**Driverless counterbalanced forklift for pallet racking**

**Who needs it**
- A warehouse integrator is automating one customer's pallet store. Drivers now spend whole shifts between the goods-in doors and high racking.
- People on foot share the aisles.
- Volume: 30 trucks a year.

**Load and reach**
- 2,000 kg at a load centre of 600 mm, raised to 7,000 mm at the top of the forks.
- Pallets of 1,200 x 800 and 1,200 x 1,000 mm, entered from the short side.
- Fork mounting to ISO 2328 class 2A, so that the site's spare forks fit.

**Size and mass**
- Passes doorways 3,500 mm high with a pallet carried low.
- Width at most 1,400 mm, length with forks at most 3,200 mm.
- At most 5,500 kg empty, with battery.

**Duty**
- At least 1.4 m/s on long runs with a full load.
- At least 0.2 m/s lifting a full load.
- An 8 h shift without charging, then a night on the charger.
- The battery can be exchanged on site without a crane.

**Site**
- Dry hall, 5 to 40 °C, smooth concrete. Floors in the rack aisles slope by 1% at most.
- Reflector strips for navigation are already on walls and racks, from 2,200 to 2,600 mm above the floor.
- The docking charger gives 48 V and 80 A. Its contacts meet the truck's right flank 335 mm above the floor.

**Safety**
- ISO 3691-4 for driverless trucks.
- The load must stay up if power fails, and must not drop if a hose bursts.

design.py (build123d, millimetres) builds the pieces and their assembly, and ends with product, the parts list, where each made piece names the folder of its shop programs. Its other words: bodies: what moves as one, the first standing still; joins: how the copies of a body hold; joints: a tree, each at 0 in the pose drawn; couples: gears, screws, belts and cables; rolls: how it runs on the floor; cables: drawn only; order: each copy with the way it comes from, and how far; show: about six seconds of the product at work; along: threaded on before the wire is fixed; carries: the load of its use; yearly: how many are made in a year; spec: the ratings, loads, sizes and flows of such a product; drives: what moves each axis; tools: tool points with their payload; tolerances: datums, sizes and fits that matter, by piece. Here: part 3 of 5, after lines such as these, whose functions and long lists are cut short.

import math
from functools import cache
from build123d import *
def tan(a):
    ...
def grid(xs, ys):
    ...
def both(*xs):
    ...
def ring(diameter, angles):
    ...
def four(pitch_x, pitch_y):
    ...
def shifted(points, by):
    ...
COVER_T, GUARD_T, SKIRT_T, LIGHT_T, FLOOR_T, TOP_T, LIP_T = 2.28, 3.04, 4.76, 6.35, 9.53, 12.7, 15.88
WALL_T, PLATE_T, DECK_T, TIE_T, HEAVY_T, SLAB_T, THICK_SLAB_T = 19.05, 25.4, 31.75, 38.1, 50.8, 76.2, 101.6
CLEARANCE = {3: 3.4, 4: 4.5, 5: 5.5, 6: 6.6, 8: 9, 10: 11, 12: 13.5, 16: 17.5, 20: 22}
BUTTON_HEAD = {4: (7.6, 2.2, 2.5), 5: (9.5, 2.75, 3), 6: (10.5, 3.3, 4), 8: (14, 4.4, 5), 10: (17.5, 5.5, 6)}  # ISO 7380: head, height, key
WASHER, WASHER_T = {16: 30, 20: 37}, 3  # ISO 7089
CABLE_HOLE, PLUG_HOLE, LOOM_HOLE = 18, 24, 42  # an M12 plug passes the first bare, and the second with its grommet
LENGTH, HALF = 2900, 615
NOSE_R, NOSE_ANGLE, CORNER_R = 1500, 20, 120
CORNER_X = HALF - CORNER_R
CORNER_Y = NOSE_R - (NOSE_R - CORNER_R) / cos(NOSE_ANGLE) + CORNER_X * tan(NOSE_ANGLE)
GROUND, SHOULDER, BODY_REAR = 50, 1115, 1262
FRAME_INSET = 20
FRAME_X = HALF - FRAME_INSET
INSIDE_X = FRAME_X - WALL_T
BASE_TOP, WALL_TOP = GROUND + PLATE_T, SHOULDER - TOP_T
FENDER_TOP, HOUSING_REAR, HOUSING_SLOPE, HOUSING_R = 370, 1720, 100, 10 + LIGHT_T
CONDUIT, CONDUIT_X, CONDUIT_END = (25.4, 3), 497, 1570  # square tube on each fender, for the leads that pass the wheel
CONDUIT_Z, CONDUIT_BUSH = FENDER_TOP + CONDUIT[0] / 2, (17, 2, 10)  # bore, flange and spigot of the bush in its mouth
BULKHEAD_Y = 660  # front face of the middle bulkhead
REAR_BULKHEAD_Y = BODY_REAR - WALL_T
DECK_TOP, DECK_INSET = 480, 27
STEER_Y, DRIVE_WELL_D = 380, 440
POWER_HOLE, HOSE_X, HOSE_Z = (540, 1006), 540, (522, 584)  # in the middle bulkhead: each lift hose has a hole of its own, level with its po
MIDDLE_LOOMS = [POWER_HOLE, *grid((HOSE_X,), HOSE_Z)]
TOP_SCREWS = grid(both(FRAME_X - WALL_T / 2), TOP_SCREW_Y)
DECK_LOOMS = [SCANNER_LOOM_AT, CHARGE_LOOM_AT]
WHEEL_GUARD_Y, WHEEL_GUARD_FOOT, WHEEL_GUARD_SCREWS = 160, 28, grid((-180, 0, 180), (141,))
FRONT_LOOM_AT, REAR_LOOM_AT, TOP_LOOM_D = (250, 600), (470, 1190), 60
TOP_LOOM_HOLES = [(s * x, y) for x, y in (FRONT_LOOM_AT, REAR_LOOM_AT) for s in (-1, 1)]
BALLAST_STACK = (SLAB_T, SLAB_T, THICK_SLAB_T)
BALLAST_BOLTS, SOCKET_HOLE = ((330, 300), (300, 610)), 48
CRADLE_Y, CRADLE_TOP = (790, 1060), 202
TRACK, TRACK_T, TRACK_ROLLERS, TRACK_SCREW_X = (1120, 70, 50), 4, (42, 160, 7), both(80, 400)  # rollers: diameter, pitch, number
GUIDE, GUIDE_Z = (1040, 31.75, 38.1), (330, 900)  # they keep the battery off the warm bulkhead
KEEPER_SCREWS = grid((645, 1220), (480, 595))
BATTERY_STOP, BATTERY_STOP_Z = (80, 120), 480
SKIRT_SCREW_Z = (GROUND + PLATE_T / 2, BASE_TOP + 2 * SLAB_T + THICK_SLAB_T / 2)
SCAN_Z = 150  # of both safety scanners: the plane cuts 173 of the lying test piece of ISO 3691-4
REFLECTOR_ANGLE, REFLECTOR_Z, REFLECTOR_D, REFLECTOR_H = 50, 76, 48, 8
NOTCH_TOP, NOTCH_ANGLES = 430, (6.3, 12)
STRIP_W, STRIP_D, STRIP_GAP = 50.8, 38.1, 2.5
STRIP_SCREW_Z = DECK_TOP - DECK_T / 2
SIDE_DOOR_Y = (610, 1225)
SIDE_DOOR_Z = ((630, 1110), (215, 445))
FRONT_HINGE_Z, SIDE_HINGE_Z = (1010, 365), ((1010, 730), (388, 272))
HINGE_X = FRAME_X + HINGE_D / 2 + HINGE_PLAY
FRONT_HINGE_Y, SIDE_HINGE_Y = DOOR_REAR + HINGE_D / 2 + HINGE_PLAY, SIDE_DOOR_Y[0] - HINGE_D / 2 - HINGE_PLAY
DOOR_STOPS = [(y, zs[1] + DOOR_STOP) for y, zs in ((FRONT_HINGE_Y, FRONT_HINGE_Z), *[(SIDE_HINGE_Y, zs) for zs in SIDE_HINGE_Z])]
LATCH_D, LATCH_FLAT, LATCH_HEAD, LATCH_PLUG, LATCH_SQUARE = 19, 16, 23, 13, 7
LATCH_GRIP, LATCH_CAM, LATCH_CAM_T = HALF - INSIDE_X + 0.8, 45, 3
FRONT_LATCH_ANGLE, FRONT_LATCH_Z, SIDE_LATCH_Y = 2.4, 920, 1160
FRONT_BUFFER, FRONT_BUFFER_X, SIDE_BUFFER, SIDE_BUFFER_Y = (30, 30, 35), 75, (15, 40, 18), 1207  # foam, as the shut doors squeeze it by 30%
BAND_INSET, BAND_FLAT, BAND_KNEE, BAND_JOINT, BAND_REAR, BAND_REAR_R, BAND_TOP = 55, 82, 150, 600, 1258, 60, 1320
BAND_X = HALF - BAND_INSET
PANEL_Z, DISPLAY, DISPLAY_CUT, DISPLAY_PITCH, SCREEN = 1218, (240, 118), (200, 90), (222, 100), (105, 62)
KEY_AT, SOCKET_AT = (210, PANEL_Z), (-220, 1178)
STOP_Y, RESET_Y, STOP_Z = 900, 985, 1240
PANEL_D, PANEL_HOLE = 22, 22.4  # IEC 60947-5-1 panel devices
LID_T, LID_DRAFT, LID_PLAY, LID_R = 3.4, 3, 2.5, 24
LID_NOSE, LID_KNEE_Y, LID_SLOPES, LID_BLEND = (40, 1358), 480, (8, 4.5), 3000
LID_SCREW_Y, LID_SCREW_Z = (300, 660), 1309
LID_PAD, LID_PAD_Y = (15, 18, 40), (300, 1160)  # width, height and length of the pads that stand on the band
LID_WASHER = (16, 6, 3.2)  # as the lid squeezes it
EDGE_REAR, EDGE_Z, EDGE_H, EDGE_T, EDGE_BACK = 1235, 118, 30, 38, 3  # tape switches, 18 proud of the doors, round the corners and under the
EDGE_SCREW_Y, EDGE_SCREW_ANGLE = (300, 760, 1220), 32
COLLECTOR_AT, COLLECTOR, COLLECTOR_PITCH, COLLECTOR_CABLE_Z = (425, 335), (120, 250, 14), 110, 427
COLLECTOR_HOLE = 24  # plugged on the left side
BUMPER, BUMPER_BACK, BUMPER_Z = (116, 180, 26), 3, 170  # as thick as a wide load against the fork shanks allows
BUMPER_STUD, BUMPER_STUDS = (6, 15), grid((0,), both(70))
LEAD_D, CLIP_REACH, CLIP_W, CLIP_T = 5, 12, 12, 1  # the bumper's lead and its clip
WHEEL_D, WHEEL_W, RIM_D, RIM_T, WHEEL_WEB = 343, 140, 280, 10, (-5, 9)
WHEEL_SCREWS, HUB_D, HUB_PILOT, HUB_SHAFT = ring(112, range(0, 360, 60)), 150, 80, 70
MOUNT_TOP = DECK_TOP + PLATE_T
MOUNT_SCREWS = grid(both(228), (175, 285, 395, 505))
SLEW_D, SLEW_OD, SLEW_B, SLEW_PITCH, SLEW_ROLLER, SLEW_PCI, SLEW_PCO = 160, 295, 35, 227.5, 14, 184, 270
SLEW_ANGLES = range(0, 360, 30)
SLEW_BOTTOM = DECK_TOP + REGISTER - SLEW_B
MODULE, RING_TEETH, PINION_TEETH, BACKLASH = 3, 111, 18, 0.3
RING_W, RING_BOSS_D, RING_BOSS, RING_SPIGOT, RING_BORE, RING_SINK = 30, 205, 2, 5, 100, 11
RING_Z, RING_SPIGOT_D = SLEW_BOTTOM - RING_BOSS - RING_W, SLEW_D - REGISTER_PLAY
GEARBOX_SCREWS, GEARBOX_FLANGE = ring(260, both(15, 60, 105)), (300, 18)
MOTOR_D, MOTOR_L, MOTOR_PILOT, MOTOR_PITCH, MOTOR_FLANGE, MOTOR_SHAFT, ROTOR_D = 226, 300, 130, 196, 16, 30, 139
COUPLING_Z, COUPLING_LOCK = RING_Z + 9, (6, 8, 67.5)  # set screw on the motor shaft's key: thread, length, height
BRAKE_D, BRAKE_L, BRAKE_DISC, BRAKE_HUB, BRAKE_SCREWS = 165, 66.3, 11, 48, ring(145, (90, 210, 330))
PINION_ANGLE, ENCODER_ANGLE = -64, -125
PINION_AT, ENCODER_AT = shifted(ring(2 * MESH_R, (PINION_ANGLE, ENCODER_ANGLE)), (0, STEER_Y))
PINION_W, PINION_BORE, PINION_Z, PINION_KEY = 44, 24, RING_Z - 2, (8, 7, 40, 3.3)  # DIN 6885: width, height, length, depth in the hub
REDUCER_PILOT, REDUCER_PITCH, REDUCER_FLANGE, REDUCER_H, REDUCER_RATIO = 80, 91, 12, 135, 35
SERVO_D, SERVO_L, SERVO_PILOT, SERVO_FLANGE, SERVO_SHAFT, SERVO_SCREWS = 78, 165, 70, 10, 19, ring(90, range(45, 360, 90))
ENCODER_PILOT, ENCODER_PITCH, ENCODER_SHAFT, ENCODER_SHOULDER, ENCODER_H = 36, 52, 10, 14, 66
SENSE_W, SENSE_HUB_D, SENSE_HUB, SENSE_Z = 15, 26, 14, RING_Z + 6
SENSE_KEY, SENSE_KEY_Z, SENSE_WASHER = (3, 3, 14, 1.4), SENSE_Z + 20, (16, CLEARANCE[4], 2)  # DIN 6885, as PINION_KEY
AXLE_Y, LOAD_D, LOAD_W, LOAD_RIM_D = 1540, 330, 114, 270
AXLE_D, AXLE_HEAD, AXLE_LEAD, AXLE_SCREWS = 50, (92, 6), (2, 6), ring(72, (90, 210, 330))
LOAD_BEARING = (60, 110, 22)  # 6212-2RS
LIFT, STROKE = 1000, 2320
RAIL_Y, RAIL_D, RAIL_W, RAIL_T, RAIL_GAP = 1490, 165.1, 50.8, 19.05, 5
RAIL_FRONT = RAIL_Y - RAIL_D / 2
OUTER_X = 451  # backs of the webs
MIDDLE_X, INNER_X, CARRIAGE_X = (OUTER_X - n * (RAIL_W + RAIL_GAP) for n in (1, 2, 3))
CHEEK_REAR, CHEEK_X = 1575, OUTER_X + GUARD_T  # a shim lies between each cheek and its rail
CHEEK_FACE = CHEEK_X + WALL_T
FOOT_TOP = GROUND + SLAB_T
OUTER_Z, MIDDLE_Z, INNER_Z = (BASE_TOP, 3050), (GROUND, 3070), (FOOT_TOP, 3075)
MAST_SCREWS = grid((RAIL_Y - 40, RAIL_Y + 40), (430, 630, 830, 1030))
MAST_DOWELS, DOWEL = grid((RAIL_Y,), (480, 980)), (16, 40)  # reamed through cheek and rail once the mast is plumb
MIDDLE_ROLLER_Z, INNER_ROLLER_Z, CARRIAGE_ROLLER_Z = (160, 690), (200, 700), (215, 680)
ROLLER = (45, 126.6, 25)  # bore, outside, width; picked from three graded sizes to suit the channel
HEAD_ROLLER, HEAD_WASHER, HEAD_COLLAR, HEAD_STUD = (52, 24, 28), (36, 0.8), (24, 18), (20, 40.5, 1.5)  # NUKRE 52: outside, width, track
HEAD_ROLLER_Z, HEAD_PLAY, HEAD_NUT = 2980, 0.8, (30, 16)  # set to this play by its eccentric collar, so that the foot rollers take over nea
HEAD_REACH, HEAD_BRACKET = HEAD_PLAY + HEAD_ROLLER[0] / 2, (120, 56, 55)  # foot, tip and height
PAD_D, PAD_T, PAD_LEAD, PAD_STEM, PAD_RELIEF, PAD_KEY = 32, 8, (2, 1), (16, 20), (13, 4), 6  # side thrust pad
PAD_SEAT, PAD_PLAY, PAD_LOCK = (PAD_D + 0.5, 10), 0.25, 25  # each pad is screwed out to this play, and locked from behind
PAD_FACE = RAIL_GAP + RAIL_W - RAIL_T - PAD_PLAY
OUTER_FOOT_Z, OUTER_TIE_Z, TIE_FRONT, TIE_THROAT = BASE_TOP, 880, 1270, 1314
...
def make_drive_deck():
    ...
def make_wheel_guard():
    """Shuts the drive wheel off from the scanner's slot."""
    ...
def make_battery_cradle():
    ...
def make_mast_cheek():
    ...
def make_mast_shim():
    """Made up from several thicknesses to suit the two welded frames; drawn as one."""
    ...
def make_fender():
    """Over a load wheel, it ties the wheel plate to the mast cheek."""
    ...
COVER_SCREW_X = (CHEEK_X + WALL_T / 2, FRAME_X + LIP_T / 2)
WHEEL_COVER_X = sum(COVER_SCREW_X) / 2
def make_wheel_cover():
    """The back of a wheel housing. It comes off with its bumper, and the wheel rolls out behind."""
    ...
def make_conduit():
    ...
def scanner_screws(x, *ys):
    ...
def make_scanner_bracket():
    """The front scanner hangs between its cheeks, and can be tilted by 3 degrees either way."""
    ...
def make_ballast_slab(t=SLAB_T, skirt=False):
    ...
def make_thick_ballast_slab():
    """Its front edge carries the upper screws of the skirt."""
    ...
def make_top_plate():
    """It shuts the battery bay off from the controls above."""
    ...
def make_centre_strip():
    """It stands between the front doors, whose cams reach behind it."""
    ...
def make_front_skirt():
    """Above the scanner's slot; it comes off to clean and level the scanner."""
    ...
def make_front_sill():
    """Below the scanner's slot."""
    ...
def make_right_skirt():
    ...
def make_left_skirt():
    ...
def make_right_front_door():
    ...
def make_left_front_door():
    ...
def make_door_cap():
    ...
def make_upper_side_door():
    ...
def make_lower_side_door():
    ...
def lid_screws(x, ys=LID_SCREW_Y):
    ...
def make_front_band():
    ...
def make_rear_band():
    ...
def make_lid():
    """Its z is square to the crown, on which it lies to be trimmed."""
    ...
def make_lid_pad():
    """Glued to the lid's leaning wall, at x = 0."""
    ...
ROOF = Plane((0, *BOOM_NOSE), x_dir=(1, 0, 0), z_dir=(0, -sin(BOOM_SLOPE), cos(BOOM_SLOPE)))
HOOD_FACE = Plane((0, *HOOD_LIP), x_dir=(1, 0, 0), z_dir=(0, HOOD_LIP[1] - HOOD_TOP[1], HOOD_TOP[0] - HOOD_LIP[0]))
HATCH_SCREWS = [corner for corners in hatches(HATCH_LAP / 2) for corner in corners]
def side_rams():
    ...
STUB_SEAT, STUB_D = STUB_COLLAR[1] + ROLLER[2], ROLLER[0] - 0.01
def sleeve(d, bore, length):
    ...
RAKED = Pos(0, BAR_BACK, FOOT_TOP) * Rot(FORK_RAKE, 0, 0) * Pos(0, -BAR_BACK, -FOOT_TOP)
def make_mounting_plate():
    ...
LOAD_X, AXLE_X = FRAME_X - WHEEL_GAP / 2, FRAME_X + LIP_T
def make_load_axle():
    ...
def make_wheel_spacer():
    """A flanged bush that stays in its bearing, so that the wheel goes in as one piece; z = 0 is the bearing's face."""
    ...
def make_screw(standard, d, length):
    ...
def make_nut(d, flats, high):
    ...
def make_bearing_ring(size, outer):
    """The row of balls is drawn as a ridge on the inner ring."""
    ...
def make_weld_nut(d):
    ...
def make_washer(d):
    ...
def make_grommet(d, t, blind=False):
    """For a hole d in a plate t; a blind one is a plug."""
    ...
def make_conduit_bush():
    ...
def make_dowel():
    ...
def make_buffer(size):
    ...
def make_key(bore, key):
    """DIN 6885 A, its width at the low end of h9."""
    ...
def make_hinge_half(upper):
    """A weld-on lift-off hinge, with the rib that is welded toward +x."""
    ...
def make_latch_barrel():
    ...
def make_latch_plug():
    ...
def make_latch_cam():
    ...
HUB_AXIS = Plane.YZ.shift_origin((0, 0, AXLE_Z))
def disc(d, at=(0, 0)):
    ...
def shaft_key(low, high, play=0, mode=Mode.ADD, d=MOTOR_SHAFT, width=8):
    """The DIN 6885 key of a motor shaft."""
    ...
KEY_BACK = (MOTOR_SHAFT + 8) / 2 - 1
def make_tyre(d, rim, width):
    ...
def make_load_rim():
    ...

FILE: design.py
def make_brake_body():
    with BuildPart() as body:
        turned([(BRAKE_HUB / 2 + 0.5, BRAKE_DISC + 0.3), (BRAKE_D / 2, BRAKE_DISC + 0.3), (BRAKE_D / 2, BRAKE_L - 2), (BRAKE_D / 2 - 2, BRAKE_L), (BRAKE_HUB / 2 + 0.5, BRAKE_L)])
        post(13, 0, BRAKE_DISC + 1, BRAKE_SCREWS)
        holes(8.4, BRAKE_SCREWS)
    return body.part


def make_brake_disc():
    with BuildPart() as rotor:
        post(130, 0.1, BRAKE_DISC + 0.1)
        post(BRAKE_HUB, 0.1, 30)
        holes(MOTOR_SHAFT, [(0, 0)])
        shaft_key(0, FAR, 0.04, Mode.SUBTRACT)
    return rotor.part


def make_steering_stator():
    with BuildPart() as stator:
        turned([(0, -3), (SERVO_PILOT / 2, -3), (SERVO_PILOT / 2, 0), (SERVO_D / 2, 0), (SERVO_D / 2, SERVO_L, 4), (0, SERVO_L)])
        prism(oblong(SERVO_D + 2, SERVO_D + 2, 6), 0, SERVO_FLANGE)
        block(20, 30, SERVO_L - 65, SERVO_L - 25, [(-44, 0)])  # keyed socket
        post(SERVO_SHAFT + 1.1, -3, SERVO_L - 35, mode=Mode.SUBTRACT)
        post(45, 39.9, 115.1, mode=Mode.SUBTRACT)
        holes(CLEARANCE[6], SERVO_SCREWS)
    return stator.part


def make_steering_rotor():
    with BuildPart() as rotor:
        post(SERVO_SHAFT, -35, -3)
        post(SERVO_SHAFT + 1, -3, SERVO_L - 36)
        post(44, 40, 115)
        shaft_key(-33, -8, d=SERVO_SHAFT, width=6)
    return rotor.part


def make_steering_reducer():
    with BuildPart() as case:
        post(REDUCER_PILOT, -8, 0)
        prism(oblong(REDUCER_PITCH + 22, REDUCER_PITCH + 22, 10), 0, REDUCER_FLANGE)
        post(104, REDUCER_FLANGE, REDUCER_H)
        holes(35.1, [(0, 0)])
        post(70.2, 39.9, 60.1, mode=Mode.SUBTRACT)
        post(55.2, 99.9, 113.1, mode=Mode.SUBTRACT)
        post(SERVO_PILOT + 0.05, REDUCER_H - 4, REDUCER_H, mode=Mode.SUBTRACT)
        post(6, REDUCER_H - 14, REDUCER_H, SERVO_SCREWS, Mode.SUBTRACT)
        holes(CLEARANCE[8], four(REDUCER_PITCH, REDUCER_PITCH))
    return case.part


def make_reducer_input():
    """Sun gear and hub."""
    with BuildPart() as sun:
        post(16, 60.5, 85)
        post(35, 85, REDUCER_H - 5)
        post(55, 100, 113)  # its bearing
        post(SERVO_SHAFT, REDUCER_H - 38, REDUCER_H, mode=Mode.SUBTRACT)
        shaft_key(REDUCER_H - 38, REDUCER_H, 0.04, Mode.SUBTRACT, SERVO_SHAFT, 6)
    return sun.part


def make_reducer_output():
    end = PINION_Z - MOUNT_TOP
    with BuildPart() as shaft:
        post(70, 40, 60)
        post(35, end + PINION_W, 40)
        post(PINION_BORE, end + 0.5, end + PINION_W)
        add(Pos(0, 0, end + PINION_W / 2) * make_key(PINION_BORE, PINION_KEY), mode=Mode.SUBTRACT)
        post(10, end, end + 24, mode=Mode.SUBTRACT)
    return shaft.part


ENCODER_NECK = SENSE_Z + SENSE_W + SENSE_HUB + 3 - MOUNT_TOP


def make_steering_encoder():
    with BuildPart() as case:
        post(ENCODER_PILOT, ENCODER_NECK, 0)
        prism(oblong(ENCODER_PITCH + 12, 42, 8), 0, FOOT_T)
        turned([(0, FOOT_T), (20, FOOT_T), (20, ENCODER_H, 3), (0, ENCODER_H)])
        post(ENCODER_SHOULDER + 0.1, -FAR, 10, mode=Mode.SUBTRACT)
        post(30.2, 9.9, 14.1, mode=Mode.SUBTRACT)
        holes(CLEARANCE[5], ring(ENCODER_PITCH, (0, 180)))
    return case.part


SENSE_END = SENSE_Z - MOUNT_TOP + 0.5


def make_encoder_shaft():
    shoulder = SENSE_Z + SENSE_W + SENSE_HUB - MOUNT_TOP
    with BuildPart() as shaft:
        post(ENCODER_SHAFT, SENSE_END, shoulder)
        post(ENCODER_SHOULDER, shoulder, 10)
        post(30, 10, 14)
        add(Pos(0, 0, SENSE_KEY_Z - MOUNT_TOP) * make_key(ENCODER_SHAFT, SENSE_KEY), mode=Mode.SUBTRACT)
        post(4, SENSE_END, SENSE_END + 12, mode=Mode.SUBTRACT)
    return shaft.part


# ================================================================ bought: lift
FEED_TOP = LUG_Z + RAM_LUG + FEED_BLOCK[2]


def make_lift_barrel():
    """With its foot, chain bracket and top lug; the oil comes in at the lug and runs down a steel pipe to the hose-burst valve in the foot."""
    (outside, bore), top = BARREL, LUG_Z + RAM_LUG
    with BuildPart() as barrel:
        post(outside, FOOT_TOP, top)
        prism(oblong(RAM_FOOT_PITCH + 30, 70, 12), FOOT_TOP, FOOT_TOP + RAM_LUG)
        prism(oblong(2 * CHAIN_X + 50, 64, 14), ANCHOR_Z - BRACKET_T, ANCHOR_Z)
        block(LUG_NECK, RAM_Y - LUG_Y - 5, LUG_Z, top, [(0, (LUG_Y - RAM_Y - 5) / 2)])
        prism(oblong(*LUG_PAD, 10, (0, LUG_Y - RAM_Y)), LUG_Z, top)
        prism(oblong(*FEED_BLOCK[:2], 6, (0, FEED_Y - RAM_Y)), top, FEED_TOP)
        post(PORT[0], FEED_TOP - PORT[1], FEED_TOP, grid(both(FEED_X), (FEED_Y - RAM_Y,)), Mode.SUBTRACT)
        post(12, FOOT_TOP, top, [(-52, -22)])
        post(bore, FOOT_TOP + RAM_BASE, FOOT_TOP + RAM_BASE + PISTON_H + STROKE, mode=Mode.SUBTRACT)
        post(ROD_D + 0.1, FOOT_TOP + RAM_BASE, FAR, mode=Mode.SUBTRACT)
        post(CLEARANCE[12], 0, FOOT_TOP + RAM_LUG, grid(both(RAM_FOOT_PITCH / 2), (0,)), Mode.SUBTRACT)
        post(CLEARANCE[20], ANCHOR_Z - BRACKET_T, ANCHOR_Z, grid(both(CHAIN_X), (0,)), Mode.SUBTRACT)
        holes(CLEARANCE[10], shifted(RAM_LUG_SCREWS, (0, -RAM_Y)))
    return barrel.part


def make_lift_rod():
    low = FOOT_TOP + RAM_BASE
    with BuildPart() as rod:
        post(BARREL[1] - 0.1, low, low + PISTON_H)
        post(ROD_D, low + PISTON_H, ROD_TOP)
        post(16, ROD_TOP - 34, ROD_TOP, mode=Mode.SUBTRACT)
    return rod.part


def make_side_barrel():
    (outside, bore), (port, depth), floor = SIDE_BARREL, PORT, SIDE_FOOT + SIDE_BASE
    with BuildPart() as barrel:
        post(outside, SIDE_FOOT, SIDE_TOP)
        post(bore, floor, floor + PISTON_H + STROKE, mode=Mode.SUBTRACT)
        post(SIDE_ROD + 0.1, floor, FAR, mode=Mode.SUBTRACT)
        post(12, 0, SIDE_FOOT + 26, mode=Mode.SUBTRACT)
        wall_holes(port, [on_front(0, -outside / 2, PORT_Z)], depth + BURST_L)
        wall_holes(FEED_D, [on_front(0, -outside / 2, PORT_Z)], outside / 2 + FEED_D)
        post(FEED_D - 2, PORT_Z, floor, mode=Mode.SUBTRACT)
    return barrel.part


SIDE_STUD_TOP = MIDDLE_BRIDGE_TOP + 28


def make_side_rod():
    low, (port, depth) = SIDE_FOOT + SIDE_BASE, PORT
    with BuildPart() as rod:
        post(SIDE_BARREL[1] - 0.1, low, low + PISTON_H)
        post(SIDE_ROD, low + PISTON_H, MIDDLE_BRIDGE_Z)
        post(SIDE_STUD, MIDDLE_BRIDGE_Z, SIDE_STUD_TOP)
        holes(FEED_D, [(0, 0)])
        post(port, SIDE_STUD_TOP - depth - BURST_L, SIDE_STUD_TOP, mode=Mode.SUBTRACT)
    return rod.part


def make_burst_valve():
    """A cartridge whose plate slams onto its seat when oil leaves toward +z too fast; plate and spring are left out."""
    with BuildPart() as valve:
        post(PORT[0], -BURST_L, 0)
        prism(hexagon(8), -BURST_L, 0, mode=Mode.SUBTRACT)
    return valve.part


def make_head_stud():
    """z = 0 is the bracket's face. Its collar is drawn concentric."""
    (_, width, track), (washer, t), (collar, seat), (d, length, _) = HEAD_ROLLER, HEAD_WASHER, HEAD_COLLAR, HEAD_STUD
    fit, top = collar / 2 - 0.01, width + 2 * t
    with BuildPart() as stud:
        turned([(0, -length), (d / 2 - 1, -length), (d / 2, 1 - length), (d / 2, -seat), (fit - 0.5, -seat), (fit, 0.5 - seat), (fit, 0), (washer / 2, 0), (washer / 2, top), (0, top)])
        turned([(track / 2, t), (washer, t), (washer, t + width), (track / 2, t + width)], Mode.SUBTRACT)
        for end in (top, -length):
            prism(hexagon(10), end - 6, end + 6, mode=Mode.SUBTRACT)
    return stud.part


def make_head_roller():
    (d, width, track), play = HEAD_ROLLER, 0.03
    low, high = HEAD_WASHER[1] + play, HEAD_WASHER[1] + width - play
    with BuildPart() as roller:
        turned([(track / 2 + play, low), (d / 2, low, 1), (d / 2, high, 1), (track / 2 + play, high)])
    return roller.part


def make_chain_anchor():
    with BuildPart() as anchor:
        post(20, ANCHOR_SET - ANCHOR_STUD, ANCHOR_SET)
        prism(rounded(mirrored([(13, ANCHOR_SET), (13, ANCHOR_H, 10)])), -16, 16, Plane.YZ)
    return anchor.part


FORK_LEAD = [(FORK_L - TIP_CELL[1] - 2, TIP_CELL_Z), (-FORK_T / 2, TIP_CELL_Z), (-FORK_T / 2, FORK_DUCT_Z)]

def make_fork():
    """ISO 2328 class 2A hooks; y = 0 is the face of the shank, z = 0 the underside of the blade."""
    back, hook, grip = -FORK_T, -FORK_T - HOOK_D, LIP_H - 1
    tip, root = back - LIP - 0.3, back - LIP - 0.3 - grip * tan(LIP_ANGLE)
    top, low = PLATE_TOP - FORK_LOW, PLATE_Z - FORK_LOW - 0.5
    side = [(back, 0, 45), (FORK_L / 2, 0), (FORK_L, FORK_T - FORK_TIP), (FORK_L, FORK_T, 3), (0, FORK_T, 20), (0, top + HOOK_H, 10), (hook, top + HOOK_H, 6), (hook, top - grip), (root, top - grip), (tip, top), (back, top)]
    side += [(back, low), (tip, low), (root, low + grip), (hook, low + grip), (hook, low - 24, 6), (back, low - 24)]
    (start, z), (y, _), (_, out), half = *FORK_LEAD, FORK_DUCT / 2
    duct = [(start, z + half), (y + half, z + half, 9), (y + half, out + half, 9 + FORK_DUCT), (back - 1, out + half)]
    with BuildPart() as fork:
        prism(rounded(side), -FORK_W / 2, FORK_W / 2, Plane.YZ)
        prism(rounded(mirrored([(FORK_W / 2 + 1, -100), (FORK_W / 2 + 1, FORK_L - 120), (FORK_W / 4, FORK_L, 20)])), -1, FAR, mode=Mode.INTERSECT)
        post(16, top - 1, FAR, [(0, back - LIP / 2)], Mode.SUBTRACT)
        wall_holes(TIP_CELL[0], [on_back(0, FORK_L, z)], FORK_L - start)
        prism(bent(duct, FORK_DUCT), -half, half, Plane.YZ, Mode.SUBTRACT)  # a milled and covered groove for the lead
    return fork.part


def make_tip_photocell():
    with BuildPart() as cell:
        post(TIP_CELL[0], 0, TIP_CELL[1])
    return cell.part


def make_pump_motor():
    with BuildPart() as motor:
        prism(oblong(PUMP_PITCH + 30, PUMP_PITCH + 30, 15), 0, MOTOR_FLANGE)
        turned([(0, 0), (100, 0), (100, PUMP_MOTOR_H, 12), (0, PUMP_MOTOR_H)])
        with PolarLocations(100, 18, 10), Locations((0, 0, PUMP_MOTOR_H / 2)):
            Box(14, 14, PUMP_MOTOR_H - 90, mode=Mode.SUBTRACT)
        block(45, 110, 180, 260, [(-108, 0)])
        post(PUMP_PILOT + 0.05, PUMP_MOTOR_H - 8, FAR, mode=Mode.SUBTRACT)
        post(PUMP_SHAFT + 0.05, PUMP_MOTOR_H - 35, FAR, mode=Mode.SUBTRACT)  # the splined end of its rotor
        post(10, PUMP_MOTOR_H - 22, FAR, PUMP_SCREWS, Mode.SUBTRACT)
        holes(CLEARANCE[10], four(PUMP_PITCH, PUMP_PITCH))
    return motor.part


def make_gear_pump():
    with BuildPart() as pump:
        post(PUMP_PILOT, -6, 0)
        post(PUMP_SHAFT, -32, -6)
        post(130, 0, 14)
        prism(oblong(80, 80, 32), 14, PUMP_H)
        holes(CLEARANCE[10], PUMP_SCREWS)
    return pump.part


VALVE_FACE = VALVE_PITCH[0] / 2 - 11


def make_valve_block():
    x, y = VALVE_PITCH
    with BuildPart() as valve:
        block(x + 22, y + 22, 0, 12)
        block(2 * VALVE_FACE, y + 22, 12, VALVE_H)
        post(36, VALVE_H, VALVE_H + 62, grid((-42, 2), (0,)))  # coils of the holding and lowering valves
        post(20, VALVE_H, VALVE_H + 40, [LOAD_SENSOR_AT])  # pressure sensor
        wall_holes(PORT[0], [on_side(1, VALVE_FACE, 0, z - DECK_TOP) for z in HOSE_Z], PORT[1])  # to the side cylinders
        holes(CLEARANCE[8], four(x, y))
    return valve.part


def tank_fitting(head, high, dip):
    with BuildPart() as fitting:
        post(92, 0, FOOT_T)
        turned([(0, FOOT_T), (head / 2, FOOT_T), (head / 2, high, 5), (0, high)])
        post(TANK_PORT - 2, -dip, 0)
        holes(CLEARANCE[5], TANK_FLANGE_SCREWS)
    return fitting.part


def make_filler_cap():
    return tank_fitting(62, 50, 80)


def make_suction_strainer():
    return tank_fitting(50, 60, TANK_H - 40)


def make_return_filter():
    return tank_fitting(62, 60, 300)


# ================================================================ bought: electrics
def boxed(unit, high, r=5):
    """A unit in a plain case between its screws."""
    x, y = unit[1]
    unit_foot(unit)
    prism(oblong(x - 18, y + 18, r), FOOT_T, high)


def make_inverter():
    x, y = TRACTION_INVERTER[1]
    with BuildPart() as inverter:
        boxed(TRACTION_INVERTER, 70, 12)
        prism(oblong(x - 50, y - 70, 10), 70, 88)
        block(50, 24, 70, 92, [(0, y / 2 - 10)])  # keyed signal plug
    return inverter.part


@cache
def make_cased(unit, high):
    with BuildPart() as case:
        boxed(unit, high)
    return case.part


SCANNER_TAPS = [on_side(s, SCANNER_W / 2, y, SCANNER_SCREW_Z) for s in (1, -1) for y in (SCANNER_PIVOT, SCANNER_LOCK)]


def make_front_scanner():
    (body, top), r = SCANNER_H, SCANNER_W / 2
    with BuildPart() as scanner:
        prism(rounded(mirrored([(r, -r, 30), (r, r, 4)])), 0, body)
        turned([(0, body), (r - 12, body), (r - 4, top - 10), (r - 4, top, 3), (0, top)])
        wall_holes(5, SCANNER_TAPS, 12)
    return scanner.part


def make_rear_scanner():
    window = SCAN_Z - BASE_TOP
    with BuildPart() as scanner:
        boxed(REAR_SCANNER, window - 28, 14)
        turned([(0, window - 28), (38, window - 28), (47, window + 22), (47, window + 32, 4), (0, window + 32)])
    return scanner.part


def make_pallet_photocell():
    """Its bracket lies on the back of the lower bar, and holds the lens under the fork plate."""
    drop = PHOTOCELL[0][1] - PALLET_BEAM_Z
    with BuildPart() as cell:
        boxed(PHOTOCELL, 12, 3)
        block(36, drop, 0, FOOT_T, [(0, -drop / 2)])
        prism(oblong(36, 28, 4, (0, -drop)), -25, FOOT_T)
    return cell.part


def make_navigation_scanner():
    with BuildPart() as scanner:
        turned([(0, 0), (NAV_D / 2, 0), (NAV_D / 2, 45), (NAV_D / 2 - 12, 48), (NAV_D / 2 - 3, NAV_H - 14), (NAV_D / 2, NAV_H - 14), (NAV_D / 2, NAV_H, 4), (0, NAV_H)])
        post(5, 0, 12, shifted(NAV_SCREWS, (0, -NAV_Y)), Mode.SUBTRACT)
    return scanner.part


def make_obstacle_scanner():
    """Drawn on the hood's face: y runs up the hood from its lip."""
    with BuildPart() as scanner:
        prism(oblong(150, 130, 12, (0, 45)), -COVER_T - 60, -COVER_T)
        post(5, -COVER_T - 12, 0, OBSTACLE_SCREWS, Mode.SUBTRACT)
    return scanner.part


def make_beacon():
    with BuildPart() as beacon:
        prism(oblong(BEACON_PITCH + 14, BEACON_D + 4, 14), 0, FOOT_T)
        with Locations(Rot(-BOOM_SLOPE, 0, 0)):
            with Locations((0, 0, 4.9)):
                Cylinder(BEACON_D / 2, BEACON_H, align=LOW)
        fillet(beacon.edges().sort_by(Axis.Z)[-1], 15)
        post(BEACON_D - 4, 2, 10)
        holes(CLEARANCE[4], grid(both(BEACON_PITCH / 2), (0,)))
    return beacon.part


def make_cable_reel():
    with BuildPart() as reel:
        boxed(REEL, 45)
        prism(disc(2 * REEL_R + 18, (0, REEL_Z)), -REEL_W / 2, REEL_W / 2, Plane.XZ)
    return reel.part


def make_roller_track():
    """Its rollers are drawn fast in their channel."""
    (length, width, high), (d, pitch, count) = TRACK, TRACK_ROLLERS
    with BuildPart() as track:
        block(length, width, 0, high - 8)
        block(length, width - 2 * TRACK_T, TRACK_T, high, mode=Mode.SUBTRACT)
        with Locations(Plane.XZ.shift_origin((0, 0, high - d / 2))), GridLocations(pitch, 0, count, 1):
            Cylinder(d / 2, width - 2 * TRACK_T)
        holes(CLEARANCE[8], grid(TRACK_SCREW_X, (0,)))
    return track.part


def make_battery():
    """Steel tray with lifting holes, 24 cells, their caps and links."""
    x, y, z = BATTERY
    cells = grid([(k - 2.5) * (x - 20) / 6 for k in range(6)], [(k - 1.5) * (y - 20) / 4 for k in range(4)])
    with BuildPart() as battery:
        block(x, y, 0, z)
        block(x - 12, y - 12, z - 60, z, mode=Mode.SUBTRACT)
        block((x - 20) / 6 - 4, (y - 20) / 4 - 4, z - 60, z - 45, cells)
        post(34, z - 45, z - 22, cells)
        block(90, 20, z - 45, z - 27, [(u + (x - 20) / 12, v) for u, v in cells if u < x / 3])
        wall_holes(26, [on_side(s, x / 2, v, z - 28) for s in (1, -1) for v in both(110)], 7)
    return battery.part


def make_fan():
    size, high = FAN
    with BuildPart() as fan:
        prism(oblong(size, size, 7), 0, high)
        holes(FAN_HOLE, [(0, 0)])
        post(50, 2, high)
        with PolarLocations(FAN_HOLE / 4 + 10, 7), Locations((0, 0, high / 2)):
            Box(FAN_HOLE / 2 - 18, 34, 1.5, rotation=(40, 0, 0))
        holes(CLEARANCE[4], four(FAN_PITCH, FAN_PITCH))
    return fan.part


def make_display():
    with BuildPart() as display:
        prism(oblong(*DISPLAY, 8), 0, 6)
        prism(oblong(DISPLAY_CUT[0] - 2, DISPLAY_CUT[1] - 2, 4), -40, 0)
        block(*SCREEN, 4, 6, mode=Mode.SUBTRACT)
        block(16, 14, 6, 7, grid(both(70, 91), (-24, 0, 24)))  # keys
        holes(CLEARANCE[4], four(*DISPLAY_PITCH))
    return display.part


def make_screen():
    with BuildPart() as screen:
        block(*SCREEN, 4, 6)
    return screen.part


PANEL_DEPTH = 40


@cache
def make_panel_device(d, high):
    """A head in front of the panel, an M22 barrel and a body with its plug behind."""
    with BuildPart() as device:
        turned([(0, -PANEL_DEPTH), (PANEL_D / 2 - 1, -PANEL_DEPTH), (PANEL_D / 2 - 1, -12), (PANEL_D / 2, -12), (PANEL_D / 2, 0), (d / 2, 0), (d / 2, high, min(high / 2, d / 4)), (0, high)])
    return device.part


def make_key_switch():
    with BuildPart() as switch:
        add(make_panel_device(58, 3))
        post(30, 3, 16)
        prism(oblong(24, 22, 8, (0, 27)), -1.2, 1.2, Plane.YZ)
    return switch.part


def make_stop_head():
    with BuildPart() as head:
        turned([(0, 4), (11, 4), (11, 18), (20, 18, 1.5), (20, 37, 9), (0, 37)])
    return head.part


def make_reflector():
    with BuildPart() as reflector:
        turned([(CLEARANCE[4] / 2, 0), (REFLECTOR_D / 2, 0), (REFLECTOR_D / 2, REFLECTOR_H, 3), (CLEARANCE[4] / 2, REFLECTOR_H)])
    return reflector.part


def edge_screws(inset, z):
    """The places of the right tape switch's screws."""
    return [on_corner(EDGE_SCREW_ANGLE, inset, z), *[on_side(1, HALF - inset, y, z) for y in EDGE_SCREW_Y]]


def make_tape_switch():
    """A hollow rubber edge on a carrier that is bent to the corner; the right one, and turned over the left."""
    r = CORNER_R - FRAME_INSET
    section = rounded([(r, -EDGE_H / 2), (r + EDGE_T, 3 - EDGE_H / 2, 10), (r + EDGE_T, EDGE_H / 2 - 3, 10), (r, EDGE_H / 2)])
    with BuildPart() as edge:
        start = across(CORNER_Y) * Pos(CORNER_X, 0) * section
        extrude(start, amount=EDGE_REAR - CORNER_Y, dir=(0, 1, 0))
        revolve(start.faces(), axis=Axis((CORNER_X, CORNER_Y, 0), (0, 0, -1)), revolution_arc=90 - NOSE_ANGLE)
        wall_holes(CLEARANCE[6], edge_screws(FRAME_INSET, 0))
        with Locations(*edge_screws(FRAME_INSET - EDGE_BACK, 0)):
            Cylinder(BUTTON_HEAD[6][0] / 2 + 0.5, EDGE_T, align=LOW, mode=Mode.SUBTRACT)
    return edge.part


def make_rear_bumper():
    """A hollow cushion on a carrier with two studs: nothing hard stands in its stroke."""
    (x, y, t), (d, length) = BUMPER, BUMPER_STUD
    with BuildPart() as bumper:
        block(x, y, 0, BUMPER_BACK)
        prism(rounded(mirrored([(x / 2, BUMPER_BACK), (x / 2, t, 12)])), -y / 2, y / 2, Plane.XZ)
        post(d, -length, 0, BUMPER_STUDS)
    return bumper.part


def make_lead_clip():
    """Its eye lies toward -x of its screw."""
    eye = (-CLIP_REACH, CLIP_T + LEAD_D / 2)
    with BuildPart() as clip:
        block(CLIP_REACH + CLIP_W / 2, CLIP_W, 0, 2 * CLIP_T, [((CLIP_W / 2 - CLIP_REACH) / 2, 0)])
        for d, mode in ((LEAD_D + 2 * CLIP_T, Mode.ADD), (LEAD_D, Mode.SUBTRACT)):
            prism(disc(d, eye), -CLIP_W / 2, CLIP_W / 2, Plane.XZ, mode)
        holes(CLEARANCE[5], [(0, 0)])
    return clip.part


def make_collector():
    x, y, t = COLLECTOR
    with BuildPart() as collector:
        prism(oblong(x, y, x / 2 - 5), 0, t - 2)
        block(26, 130, t - 2, t, grid(both(32), (0,)))  # contact bars
        holes(CLEARANCE[6], grid((0,), both(COLLECTOR_PITCH / 2)))
    return collector.part


# ================================================================ where the pieces go
SIDES = (1, -1)
RAISED, CARRIED, DRIVE = Pos(0, 0, LIFT), Pos(0, 0, 2 * LIFT), Pos(0, STEER_Y, 0)
HUNG = CARRIED * RAKED
DOWN = Rot(180, 0, 0)


def upright(x):
    """A plate sketched in y and z, from x on to the right."""
    return Plane.YZ.offset(x).location


def pair(inside, t):
    return [upright(inside), upright(-inside - t)]


def across(y):
    """A plate sketched in x and z, from y forward."""
    return Plane.XZ.offset(-y).location


def rails(x):
    return [Pos(s * x, RAIL_Y, 0) * Rot(0, 0, 90 * s) for s in SIDES]


def turned_over(z):
    """The same plate right and left."""
    return [Pos(0, 0, z), Pos(0, 0, z) * Rot(0, 180, 0)]


def meshing(angle):
    return Rot(0, 0, angle + 180 / PINION_TEETH + angle * RING_TEETH / PINION_TEETH)


def on(place, points, z=0):
    return [place * spot for spot in spots(points, z)]


def under(points, z):
    return [spot * DOWN for spot in spots(points, z)]


SLAB_Z = [BASE_TOP + sum(BALLAST_STACK[:k]) + t / 2 for k, t in enumerate(BALLAST_STACK)]
STUBS = [lift * on_side(s, x, RAIL_Y, z) for lift, x, zs in ((Pos(), MIDDLE_X, MIDDLE_ROLLER_Z), (RAISED, INNER_X, INNER_ROLLER_Z), (CARRIED, CARRIAGE_X, CARRIAGE_ROLLER_Z)) for s in SIDES for z in zs]
ROLLERS = [stub * Pos(0, 0, STUB_SEAT - ROLLER[2] / 2) for stub in STUBS]
HEAD_X, RAIL_BACK = OUTER_X - RAIL_W, RAIL_FRONT + RAIL_D
HEAD_ROLLERS = [on_side(s, HEAD_X, RAIL_BACK + HEAD_REACH, HEAD_ROLLER_Z) * DOWN for s in SIDES]
BASE_VALVE, PLUNGER_VALVE = on_front(0, PORT[1] - SIDE_BARREL[0] / 2, PORT_Z), Pos(0, 0, SIDE_STUD_TOP - PORT[1])
BURST_VALVES = [ram * valve for valve in (BASE_VALVE, PLUNGER_VALVE) for ram in spots(side_rams())]
SHEAVES = [RAISED * on_side(s, CHAIN_X, SHEAVE_Y, SHEAVE_Z) for s in SIDES]
LOAD_WHEELS = [on_side(s, LOAD_X, AXLE_Y, LOAD_D / 2) for s in SIDES]
LOAD_BEARINGS = [wheel * Pos(0, 0, z) for wheel in LOAD_WHEELS for z in both((LOAD_W - LOAD_BEARING[2]) / 2)]
LOAD_AXLES = [on_side(s, AXLE_X, AXLE_Y, LOAD_D / 2) for s in SIDES]
HUB = DRIVE * HUB_AXIS.location
PINION, SENSE = Pos(*PINION_AT, 0) * meshing(PINION_ANGLE), Pos(*ENCODER_AT, 0) * meshing(ENCODER_ANGLE)
ANCHORS = spots(grid(both(CHAIN_X), (RAM_Y,)), ANCHOR_Z) + on(CARRIED, grid(both(CHAIN_X), (SHEAVE_Y + CHAIN_R,)), ANCHOR_BAR_TOP)
FORKS = on(HUNG, grid(both(FORK_X), (FORK_FACE,)), FORK_LOW)
SIDE_DOORS = [facing((s * HALF, sum(SIDE_DOOR_Y) / 2, sum(z) / 2), (s, 0, 0), (0, 1, 0)) for z in SIDE_DOOR_Z for s in SIDES]
LATCHES = [on_nose(FRONT_LATCH_ANGLE, 0, FRONT_LATCH_Z) * Rot(0, 0, 180), on_nose(-FRONT_LATCH_ANGLE, 0, FRONT_LATCH_Z), *[door * Pos(SIDE_LATCH_Y - sum(SIDE_DOOR_Y) / 2, 0, 0) for door in SIDE_DOORS]]
# two hinges a door: side, y, z, and the way to the door's edge
HINGES = [(s, y, z, way) for y, zs, way in ((FRONT_HINGE_Y, FRONT_HINGE_Z, -90), *[(SIDE_HINGE_Y, zs, 90) for zs in SIDE_HINGE_Z]) for s in SIDES for z in zs]
COLLECTOR_PLACE = on_side(1, FRAME_X, *COLLECTOR_AT)
BUMPERS = [on_back(s * WHEEL_COVER_X, HOUSING_REAR, BUMPER_Z) for s in SIDES]
LEAD_CLIPS = [on_slope(s * WHEEL_COVER_X) * Rot(0, 0, 90 - 90 * s) for s in SIDES]
HATCH_TOP = ROOF.location * Pos(0, 0, 2 * COVER_T)
REFLECTORS = [on_corner(s * REFLECTOR_ANGLE, FRAME_INSET, REFLECTOR_Z) for s in SIDES]
TANK_FITTINGS = spots(shifted((FILLER_AT, SUCTION_AT, FILTER_AT), TANK_AT), TANK_TOP)
DISPLAY_AT, BEACON_AT = on_front(0, BAND_FLAT, PANEL_Z), ROOF.location * Pos(0, BEACON_Y, COVER_T)
PANEL_DEVICES = {
    "Key switch": [on_front(KEY_AT[0], BAND_FLAT, KEY_AT[1])],
    "Pendant socket": [on_front(SOCKET_AT[0], BAND_FLAT, SOCKET_AT[1])],
    "Emergency stop button": [on_side(s, BAND_X, STOP_Y, STOP_Z) for s in SIDES],
    "Reset button": [on_side(s, BAND_X, RESET_Y, STOP_Z) for s in SIDES],
    "Turn lamp": [on_side(s, COLLAR_X, *LAMP_AT) for s in SIDES],
    "Sounder": [on_front(0, BOX_Y - BOX[1] / 2, SOUNDER_Z)],
    "Reference photocell": [on_back(FLAG_AT[0], BOX_Y + BOX[1] / 2, SOUNDER_Z + 25)],
    "Antenna": [Pos(0, BOX_Y - BOX[1] / 4, BOX_TOP)],
}
PANEL_NUTS = [place * Pos(0, 0, -COVER_T) * DOWN for places in PANEL_DEVICES.values() for place in places]
ON_COOLER, ON_TOP, ON_BASE = across(COOLER_Y), Pos(0, 0, SHOULDER), Pos(0, 0, BASE_TOP)
BALLAST_TOPS = spots([(s * x, y) for s in SIDES for x, y in BALLAST_BOLTS], BASE_TOP + sum(BALLAST_STACK))
MAST_SEATS = [on_side(s, CHEEK_FACE, y, z) for s in SIDES for y, z in MAST_SCREWS]
CLAMP_SEATS = [on_back(x, BODY_REAR, z) for x, z in BATTERY_CLAMPS]
LID_NUTS = [p * DOWN for p in lid_screws(BAND_X - COVER_T)]
LID_PADS = [on_front(s * (BAND_X + LID_PLAY), y, BAND_TOP) * Rot(0, 90 - 90 * s, 0) for s in SIDES for y in LID_PAD_Y]
ROOT_SCREWS = [on_side(s, ARM_X, *ROOT_SCREW) for s in SIDES]
# hole, plate, and where each flange lies
GROMMETS = {
    "Sheet grommet": (PLUG_HOLE, COVER_T, [on_back(x, BOOM_BACK + COVER_T, LAMP_CABLE_Z) for x in both(LAMP_CABLE_X)]),
    "Bulkhead grommet": (LOOM_HOLE, WALL_T, [*[on_back(x, BULKHEAD_Y + WALL_T, z) for x, z in MIDDLE_LOOMS], *[on_front(x, REAR_BULKHEAD_Y, z) for x, z in REAR_LOOMS]]),
    "Deck grommet": (LOOM_HOLE, DECK_T, spots(DECK_LOOMS, DECK_TOP)),
    "Top plate grommet": (TOP_LOOM_D, TOP_T, spots(TOP_LOOM_HOLES, SHOULDER)),
    "Boom floor grommet": (LOOM_HOLE, FLOOR_T, under([BOOM_LOOM_AT], BOOM_Z)),
    "Roof grommet": (LOOM_HOLE, COVER_T, on(ROOF.location, [ROOF_LOOM_AT], COVER_T)),
    "Bridge grommet": (LOOM_HOLE, PLATE_T, spots([BOX_LOOM_AT], BRIDGE_TOP)),
}
UNITS = {
    "Inverter": [(ON_COOLER, TRACTION_INVERTER), (ON_COOLER, LIFT_INVERTER)],
    "Steering drive": [(ON_COOLER, STEERING_DRIVE)],
    "Converter": [(ON_COOLER, CONVERTER)],
    "Main contactor": [(ON_COOLER, CONTACTOR)],
    "Main fuse": [(ON_COOLER, FUSE)],
    "Charge contactor": [(ON_COOLER, CHARGE_CONTACTOR)],
    "Steering fuse": [(ON_COOLER, STEERING_FUSE)],
    "Precharge relay": [(ON_COOLER, PRECHARGE)],
    "Vehicle controller": [(ON_TOP, CONTROLLER)],
    "Safety controller": [(ON_TOP, SAFETY_CONTROLLER)],
    "Rear safety scanner": [(ON_BASE, REAR_SCANNER)],
    "Battery connector": [(across(REAR_BULKHEAD_Y), PLUG)],
    "Cable reel": [(ON_BASE, REEL)],
    "Draw-wire encoder": [(ON_BASE, DRAW_WIRE)],
    "Radio": [(Pos(0, 0, BRIDGE_TOP), RADIO)],
    "Pallet photocell": [(HUNG * across(BAR_BACK), PHOTOCELL)],
    "Sensor box": [(CARRIED * Pos(*SENSOR_BOX_AT, ANCHOR_BAR_Z) * DOWN, SENSOR_BOX)],
}
CAP, BUTTON = "ISO4762", "ISO7380"
# Standard, thread, length, and where each head bears. All are class 8.8 or better and tightened to torque.
# Those in the drive unit, wheel guard, mast, carriage, latches and tank top get thread lock too.
SCREWS = {
    "Ballast bolt": ("ISO4014", 20, 280, [p * Pos(0, 0, WASHER_T) for p in BALLAST_TOPS]),
    "Guard screw": (CAP, 6, 12, spots(WHEEL_GUARD_SCREWS, BASE_TOP + GUARD_T)),
    "Scanner bracket screw": (CAP, 6, 12, spots(SCANNER_BRACKET_SCREWS, BASE_TOP + GUARD_T)),
    "Scanner screw, thread lock": (BUTTON, 5, 12, scanner_screws(SCANNER_W / 2 + GUARD_T, SCANNER_PIVOT, SCANNER_LOCK)),
    "Skirt screw, thread lock": (BUTTON, 8, 20, [p for z in SKIRT_SCREW_Z for p in skirt_screws(FRAME_INSET, z)]),
    "Reflector screw": (BUTTON, 4, 12, [p * Pos(0, 0, REFLECTOR_H) for p in REFLECTORS]),
    "Top plate screw": (BUTTON, 8, 25, spots([*TOP_SCREWS, (0, STRIP_D / 2)], SHOULDER)),
    "Strip screw": (BUTTON, 8, 50, [on_front(0, 0, STRIP_SCREW_Z)]),
    "Lid screw": (BUTTON, 5, 16, lid_screws(BAND_X + LID_PLAY + LID_T + (BAND_TOP - LID_SCREW_Z + BUTTON_HEAD[5][0] / 2) * tan(LID_DRAFT))),
    "Latch screw": (BUTTON, 5, 12, [p * Pos(0, 0, -LATCH_GRIP - LATCH_CAM_T) * DOWN for p in LATCHES]),
    "Door stop screw": (CAP, 8, 16, [on_side(s, FRAME_X, y, z) for y, z in DOOR_STOPS for s in SIDES]),
    "Tape switch screw, thread lock": (BUTTON, 6, 12, [side * p for side in turned_over(EDGE_Z) for p in edge_screws(FRAME_INSET - EDGE_BACK, 0)]),
    "Collector screw": (BUTTON, 6, 25, on(COLLECTOR_PLACE, grid((0,), both(COLLECTOR_PITCH / 2)), COLLECTOR[2] - 2)),
    "Wheel cover screw, thread lock": (BUTTON, 8, 20, cover_screws(*[s * x for s in SIDES for x in COVER_SCREW_X])),
    "Clip screw, thread lock": (BUTTON, 5, 12, [p * Pos(0, 0, 2 * CLIP_T) for p in LEAD_CLIPS]),
    "Axle screw": (BUTTON, 8, 20, [p for at in LOAD_AXLES for p in on(at, AXLE_SCREWS, AXLE_HEAD[1])]),
    "Mounting screw": (CAP, 16, 50, spots(MOUNT_SCREWS, MOUNT_TOP)),
    "Outer ring screw": (CAP, 10, 40, [DRIVE * p for p in under(ring(SLEW_PCO, SLEW_ANGLES), SLEW_BOTTOM + RING_SINK)]),
    "Ring gear screw": (CAP, 10, 40, [DRIVE * p for p in under(ring(SLEW_PCI, SLEW_ANGLES), RING_Z + RING_SINK)]),
    "Gearbox screw": (CAP, 12, 40, [DRIVE * p for p in under(GEARBOX_SCREWS, RING_Z - GEARBOX_FLANGE[1])]),
    "Wheel screw, thread lock": (CAP, 12, 30, on(HUB, WHEEL_SCREWS, WHEEL_WEB[1])),
    "Motor screw": (CAP, 12, 30, on(DRIVE, four(MOTOR_PITCH, MOTOR_PITCH), MOUNT_TOP + MOTOR_FLANGE)),
    "Coupling screw": ("ISO4026", *COUPLING_LOCK[:2], [DRIVE * on_back(0, KEY_BACK + COUPLING_LOCK[1], COUPLING_Z + COUPLING_LOCK[2])]),
    "Brake screw": (CAP, 8, 80, on(DRIVE, BRAKE_SCREWS, MOUNT_TOP + MOTOR_L + BRAKE_L)),
    "Reducer screw": (CAP, 8, 25, spots(shifted(four(REDUCER_PITCH, REDUCER_PITCH), PINION_AT), MOUNT_TOP + REDUCER_FLANGE)),
    "Steering motor screw": (CAP, 6, 20, spots(shifted(SERVO_SCREWS, PINION_AT), MOUNT_TOP + REDUCER_H + SERVO_FLANGE)),
    "Pinion screw, thread lock": (CAP, 10, 20, under([PINION_AT], PINION_Z - 3)),
    "Encoder screw": (BUTTON, 5, 12, spots(shifted(ring(ENCODER_PITCH, (0, 180)), ENCODER_AT), MOUNT_TOP + FOOT_T)),
    "Encoder pinion screw, thread lock": (BUTTON, 4, 12, under([ENCODER_AT], SENSE_Z - SENSE_WASHER[2])),
    "Mast screw": (CAP, 16, 45, [p * Pos(0, 0, WASHER_T) for p in MAST_SEATS]),
    "Side cylinder screw": (CAP, 12, 60, under(side_rams(), OUTER_FOOT_Z)),
    "Cylinder foot screw": (CAP, 12, 40, spots(grid(both(RAM_FOOT_PITCH / 2), (RAM_Y,)), FOOT_TOP + RAM_LUG)),
    "Cylinder lug screw": (CAP, 10, 40, spots(RAM_LUG_SCREWS, LUG_Z + RAM_LUG)),
    "Rod screw": (CAP, 16, 120, on(RAISED, [(0, RAM_Y)], INNER_Z[1] + PLATE_T)),

    "Pad lock screw": ("ISO4026", PAD_STEM[0], PAD_LOCK, [p * Pos(0, 0, PAD_FACE - PAD_T - PAD_STEM[1] - PAD_LOCK) * DOWN for p in STUBS]),
    "Backrest screw": (CAP, 10, 25, [HUNG * on_back(x, BAR_BACK + FLOOR_T, z) for x, z in BACKREST_SCREWS]),
    "Fork stop screw": (CAP, 12, 20, [HUNG * on_back(x, PLATE_FACE, PLATE_Z + z) for x, z in FORK_STOPS]),
    "Fork lock screw": (CAP, 16, 40, on(HUNG, grid(both(FORK_X), (PLATE_FACE - LIP / 2,)), PLATE_TOP + HOOK_H)),  # its end stands in a notch of the lip
    "Boom screw": (CAP, 8, 60, under(BOOM_SCREWS, BOOM_Z - HEAVY_T)),
    "Wing screw": (BUTTON, 8, 40, [on_side(s, COLLAR_X, *WING_SCREW) for s in SIDES]),
    "Root screw, thread lock": (BUTTON, 5, 12, ROOT_SCREWS),
    "Hatch screw, thread lock": (BUTTON, 5, 12, on(HATCH_TOP, HATCH_SCREWS)),
    "Navigation scanner screw, thread lock": (BUTTON, 5, 12, under(NAV_SCREWS, HOOD_TOP[1] - COVER_T)),
    "Obstacle scanner screw, thread lock": (BUTTON, 5, 12, on(HOOD_FACE.location, OBSTACLE_SCREWS)),
    "Beacon screw": (BUTTON, 4, 12, on(BEACON_AT, grid(both(BEACON_PITCH / 2), (0,)), FOOT_T)),
    "Box screw": (CAP, 6, 35, under(BOX_SCREWS, BRIDGE_Z)),
    "Tank screw, thread lock": (BUTTON, 8, 20, spots(shifted(four(*TANK_PITCH), TANK_AT), DECK_TOP + SKIRT_T)),
    "Tank fitting screw": (BUTTON, 5, 12, [p for at in TANK_FITTINGS for p in on(at, TANK_FLANGE_SCREWS, FOOT_T)]),
    "Pump motor screw": (CAP, 10, 40, spots(shifted(four(PUMP_PITCH, PUMP_PITCH), PUMP_AT), DECK_TOP + MOTOR_FLANGE)),
    "Pump screw": (CAP, 10, 30, spots(shifted(PUMP_SCREWS, PUMP_AT), DECK_TOP + PUMP_MOTOR_H + 14)),
    "Valve screw": (CAP, 8, 25, spots(shifted(four(*VALVE_PITCH), VALVE_AT), DECK_TOP + 12)),
    "Cooling plate screw": (CAP, 10, 25, on(ON_COOLER, shifted(four(*COOLER_PITCH), (0, COOLER_Z)))),
    "Track screw": (CAP, 8, 16, spots(grid(TRACK_SCREW_X, CRADLE_Y), CRADLE_TOP + TRACK_T)),
    "Battery clamp screw": ("ISO4017", 16, CLAMP_L, [on_back(x, BATTERY_Y + BATTERY[1] / 2 + CLAMP_L, z) for x, z in BATTERY_CLAMPS]),
    "Battery bar screw": (BUTTON, 10, 30, [on_side(s, FRAME_X + TOP_T, y, z) for s in SIDES for y, z in KEEPER_SCREWS]),
    "Display screw": (BUTTON, 4, 12, on(DISPLAY_AT, four(*DISPLAY_PITCH), 6)),
    "Fan screw": (CAP, 4, 45, spots([p for fan in FANS for p in shifted(four(FAN_PITCH, FAN_PITCH), fan)], SHOULDER + FAN[1])),
    "Board screw": (CAP, 3, 6, spots(shifted(BOARD_HOLES, BOARD_AT), SHOULDER + STANDOFF + BOARD_T)),
    **{f"{name} screw": (CAP, 6, 16 if units[0][1] in COOLED else 12, [p for plate, unit in units for p in on(plate, unit_screws(unit), FOOT_T)]) for name, units in UNITS.items()},
}


def placed(places, piece):
    return [place * piece for place in places]


def screws(name):
    *size, places = SCREWS[name]
    return placed(places, make_screw(*size))


def units(name, piece):
    return placed([plate * Pos(*unit[0]) for plate, unit in UNITS[name]], piece)


def grommets(name):
    *size, places = GROMMETS[name]
    return placed(places, make_grommet(*size))


def devices(name, piece):
    return placed(PANEL_DEVICES[name], piece)


if __name__ == "__main__":
    assembly = Compound(children=[
        Pos(0, 0, GROUND) * make_base_plate(),  # Base plate-1
        *placed(pair(INSIDE_X, WALL_T), make_side_plate()),  # Side plate
        *placed(pair(FRAME_X, LIP_T), make_wheel_plate()),  # Wheel plate
        across(BULKHEAD_Y + WALL_T) * make_middle_bulkhead(),  # Middle bulkhead-1
        across(BODY_REAR) * make_rear_bulkhead(),  # Rear bulkhead-1
        Pos(0, 0, DECK_TOP - DECK_T) * make_drive_deck(),  # Drive deck-1
        Pos() * make_wheel_guard(),  # Wheel guard-1
        *placed([across(y + PLATE_T / 2) for y in CRADLE_Y], make_battery_cradle()),  # Battery cradle
        *placed([Pos(0, BULKHEAD_Y + WALL_T, z) for z in GUIDE_Z], make_battery_guide()),  # Battery guide
        *placed(spots(grid((0,), CRADLE_Y), CRADLE_TOP), make_roller_track()),  # Roller track
        *placed(pair(FRAME_X, TOP_T), make_battery_bar()),  # Battery bar
        *placed([Pos(s * FRAME_X, BATTERY_Y, BATTERY_STOP_Z) * Rot(0, 0, 90 * s) for s in SIDES], make_battery_stop()),  # Battery stop
        *placed(pair(CHEEK_X, WALL_T), make_mast_cheek()),  # Mast cheek
        *placed(pair(OUTER_X, GUARD_T), make_mast_shim()),  # Mast shim
        *placed([on_side(s, CHEEK_FACE - DOWEL[1], y, z) for s in SIDES for y, z in MAST_DOWELS], make_dowel()),  # Mast dowel
        *placed(spots(grid(both(LOAD_X), (0,)), FENDER_TOP - LIGHT_T), make_fender()),  # Fender
        *placed([on_back(x, BODY_REAR, CONDUIT_Z) for x in both(CONDUIT_X)], make_conduit()),  # Conduit
        *placed([on_back(x, CONDUIT_END, CONDUIT_Z) for x in both(CONDUIT_X)], make_conduit_bush()),  # Conduit bush
        *placed(spots(grid(both(WHEEL_COVER_X), (0,))), make_wheel_cover()),  # Wheel cover
        *placed(LEAD_CLIPS, make_lead_clip()),  # Lead clip
        Pos() * make_scanner_bracket(),  # Scanner bracket-1
        *placed([p for z, t in zip(SLAB_Z, BALLAST_STACK) if t == SLAB_T for p in turned_over(z)], make_ballast_slab()),  # Ballast slab
        *placed(turned_over(SLAB_Z[2]), make_thick_ballast_slab()),  # Thick ballast slab
        *placed(BALLAST_TOPS, make_washer(20)),  # Ballast washer
        Pos(0, 0, WALL_TOP) * make_top_plate(),  # Top plate-1
        Pos(0, STRIP_D / 2, NOTCH_TOP) * make_centre_strip(),  # Centre strip-1
        Pos() * make_front_skirt(),  # Front skirt-1
        Pos() * make_front_sill(),  # Front sill-1
        Pos() * make_right_skirt(),  # Right skirt-1
        Pos() * make_left_skirt(),  # Left skirt-1
        Pos() * make_right_front_door(),  # Right front door-1
        Pos() * make_left_front_door(),  # Left front door-1
        *placed(turned_over(SHOULDER - COVER_T / 2), make_door_cap()),  # Door cap
        *placed(SIDE_DOORS[:2], make_upper_side_door()),  # Upper side door
        *placed(SIDE_DOORS[2:], make_lower_side_door()),  # Lower side door
        *placed([Pos(s * HINGE_X, y, z) * Rot(0, 0, 90 + 90 * s) for s, y, z, way in HINGES], make_hinge_half(False)),  # Hinge pin half
        *placed([Pos(s * HINGE_X, y, z) * Rot(0, 0, way) for s, y, z, way in HINGES], make_hinge_half(True)),  # Hinge socket half
        *placed(LATCHES, make_latch_barrel()),  # Latch barrel
        *placed(LATCHES, make_latch_plug()),  # Latch plug
        *placed(LATCHES, make_latch_cam()),  # Latch cam
        *placed([p * Pos(0, 0, -COVER_T - 0.05) * DOWN for p in LATCHES], make_nut(LATCH_D, 22, 3)),  # Latch nut
        *placed([on_front(x, STRIP_D, STRIP_SCREW_Z) for x in both(FRONT_BUFFER_X)], make_buffer(FRONT_BUFFER)),  # Front door buffer
        *placed([on_side(s, FRAME_X, SIDE_BUFFER_Y, sum(z) / 2) for z in SIDE_DOOR_Z for s in SIDES], make_buffer(SIDE_BUFFER)),  # Side door buffer
        Pos() * make_front_band(),  # Front band-1
        Pos() * make_rear_band(),  # Rear band-1
        *placed(LID_NUTS, make_weld_nut(5)),  # Lid nut
        *placed(on(DISPLAY_AT * DOWN, four(*DISPLAY_PITCH), COVER_T), make_weld_nut(4)),  # Display nut
        Rot(LID_SLOPES[1], 0, 0) * make_lid(),  # Lid-1
        *placed(LID_PADS, make_lid_pad()),  # Lid pad
        *placed(lid_screws(BAND_X), sleeve(*LID_WASHER)),  # Lid washer
        *placed(REFLECTORS, make_reflector()),  # Corner reflector
        *placed(turned_over(EDGE_Z), make_tape_switch()),  # Tape switch
        *placed(BUMPERS, make_rear_bumper()),  # Rear bumper
        *placed([p for at in BUMPERS for p in on(at * DOWN, BUMPER_STUDS, LIGHT_T)], make_nut(BUMPER_STUD[0], 10, 6)),  # Bumper nut
        COLLECTOR_PLACE * make_collector(),  # Charging collector-1
        on_side(-1, FRAME_X, COLLECTOR_AT[0], COLLECTOR_CABLE_Z) * make_grommet(COLLECTOR_HOLE, WALL_T, blind=True),  # Side plug-1
        *placed(LOAD_AXLES, make_load_axle()),  # Load axle
        *placed(LOAD_WHEELS, make_load_rim()),  # Load wheel rim
        *placed(LOAD_WHEELS, make_tyre(LOAD_D, LOAD_RIM_D, LOAD_W)),  # Load tyre
        *placed(LOAD_BEARINGS, make_bearing_ring(LOAD_BEARING, False)),  # Wheel bearing inner ring
        *placed(LOAD_BEARINGS, make_bearing_ring(LOAD_BEARING, True)),  # Wheel bearing outer ring
        *placed([w * turn * Pos(0, 0, LOAD_W / 2) for w in LOAD_WHEELS for turn in (Pos(), DOWN)], make_wheel_spacer()),  # Wheel spacer
        DRIVE * Pos(0, 0, DECK_TOP) * make_mounting_plate(),  # Mounting plate-1
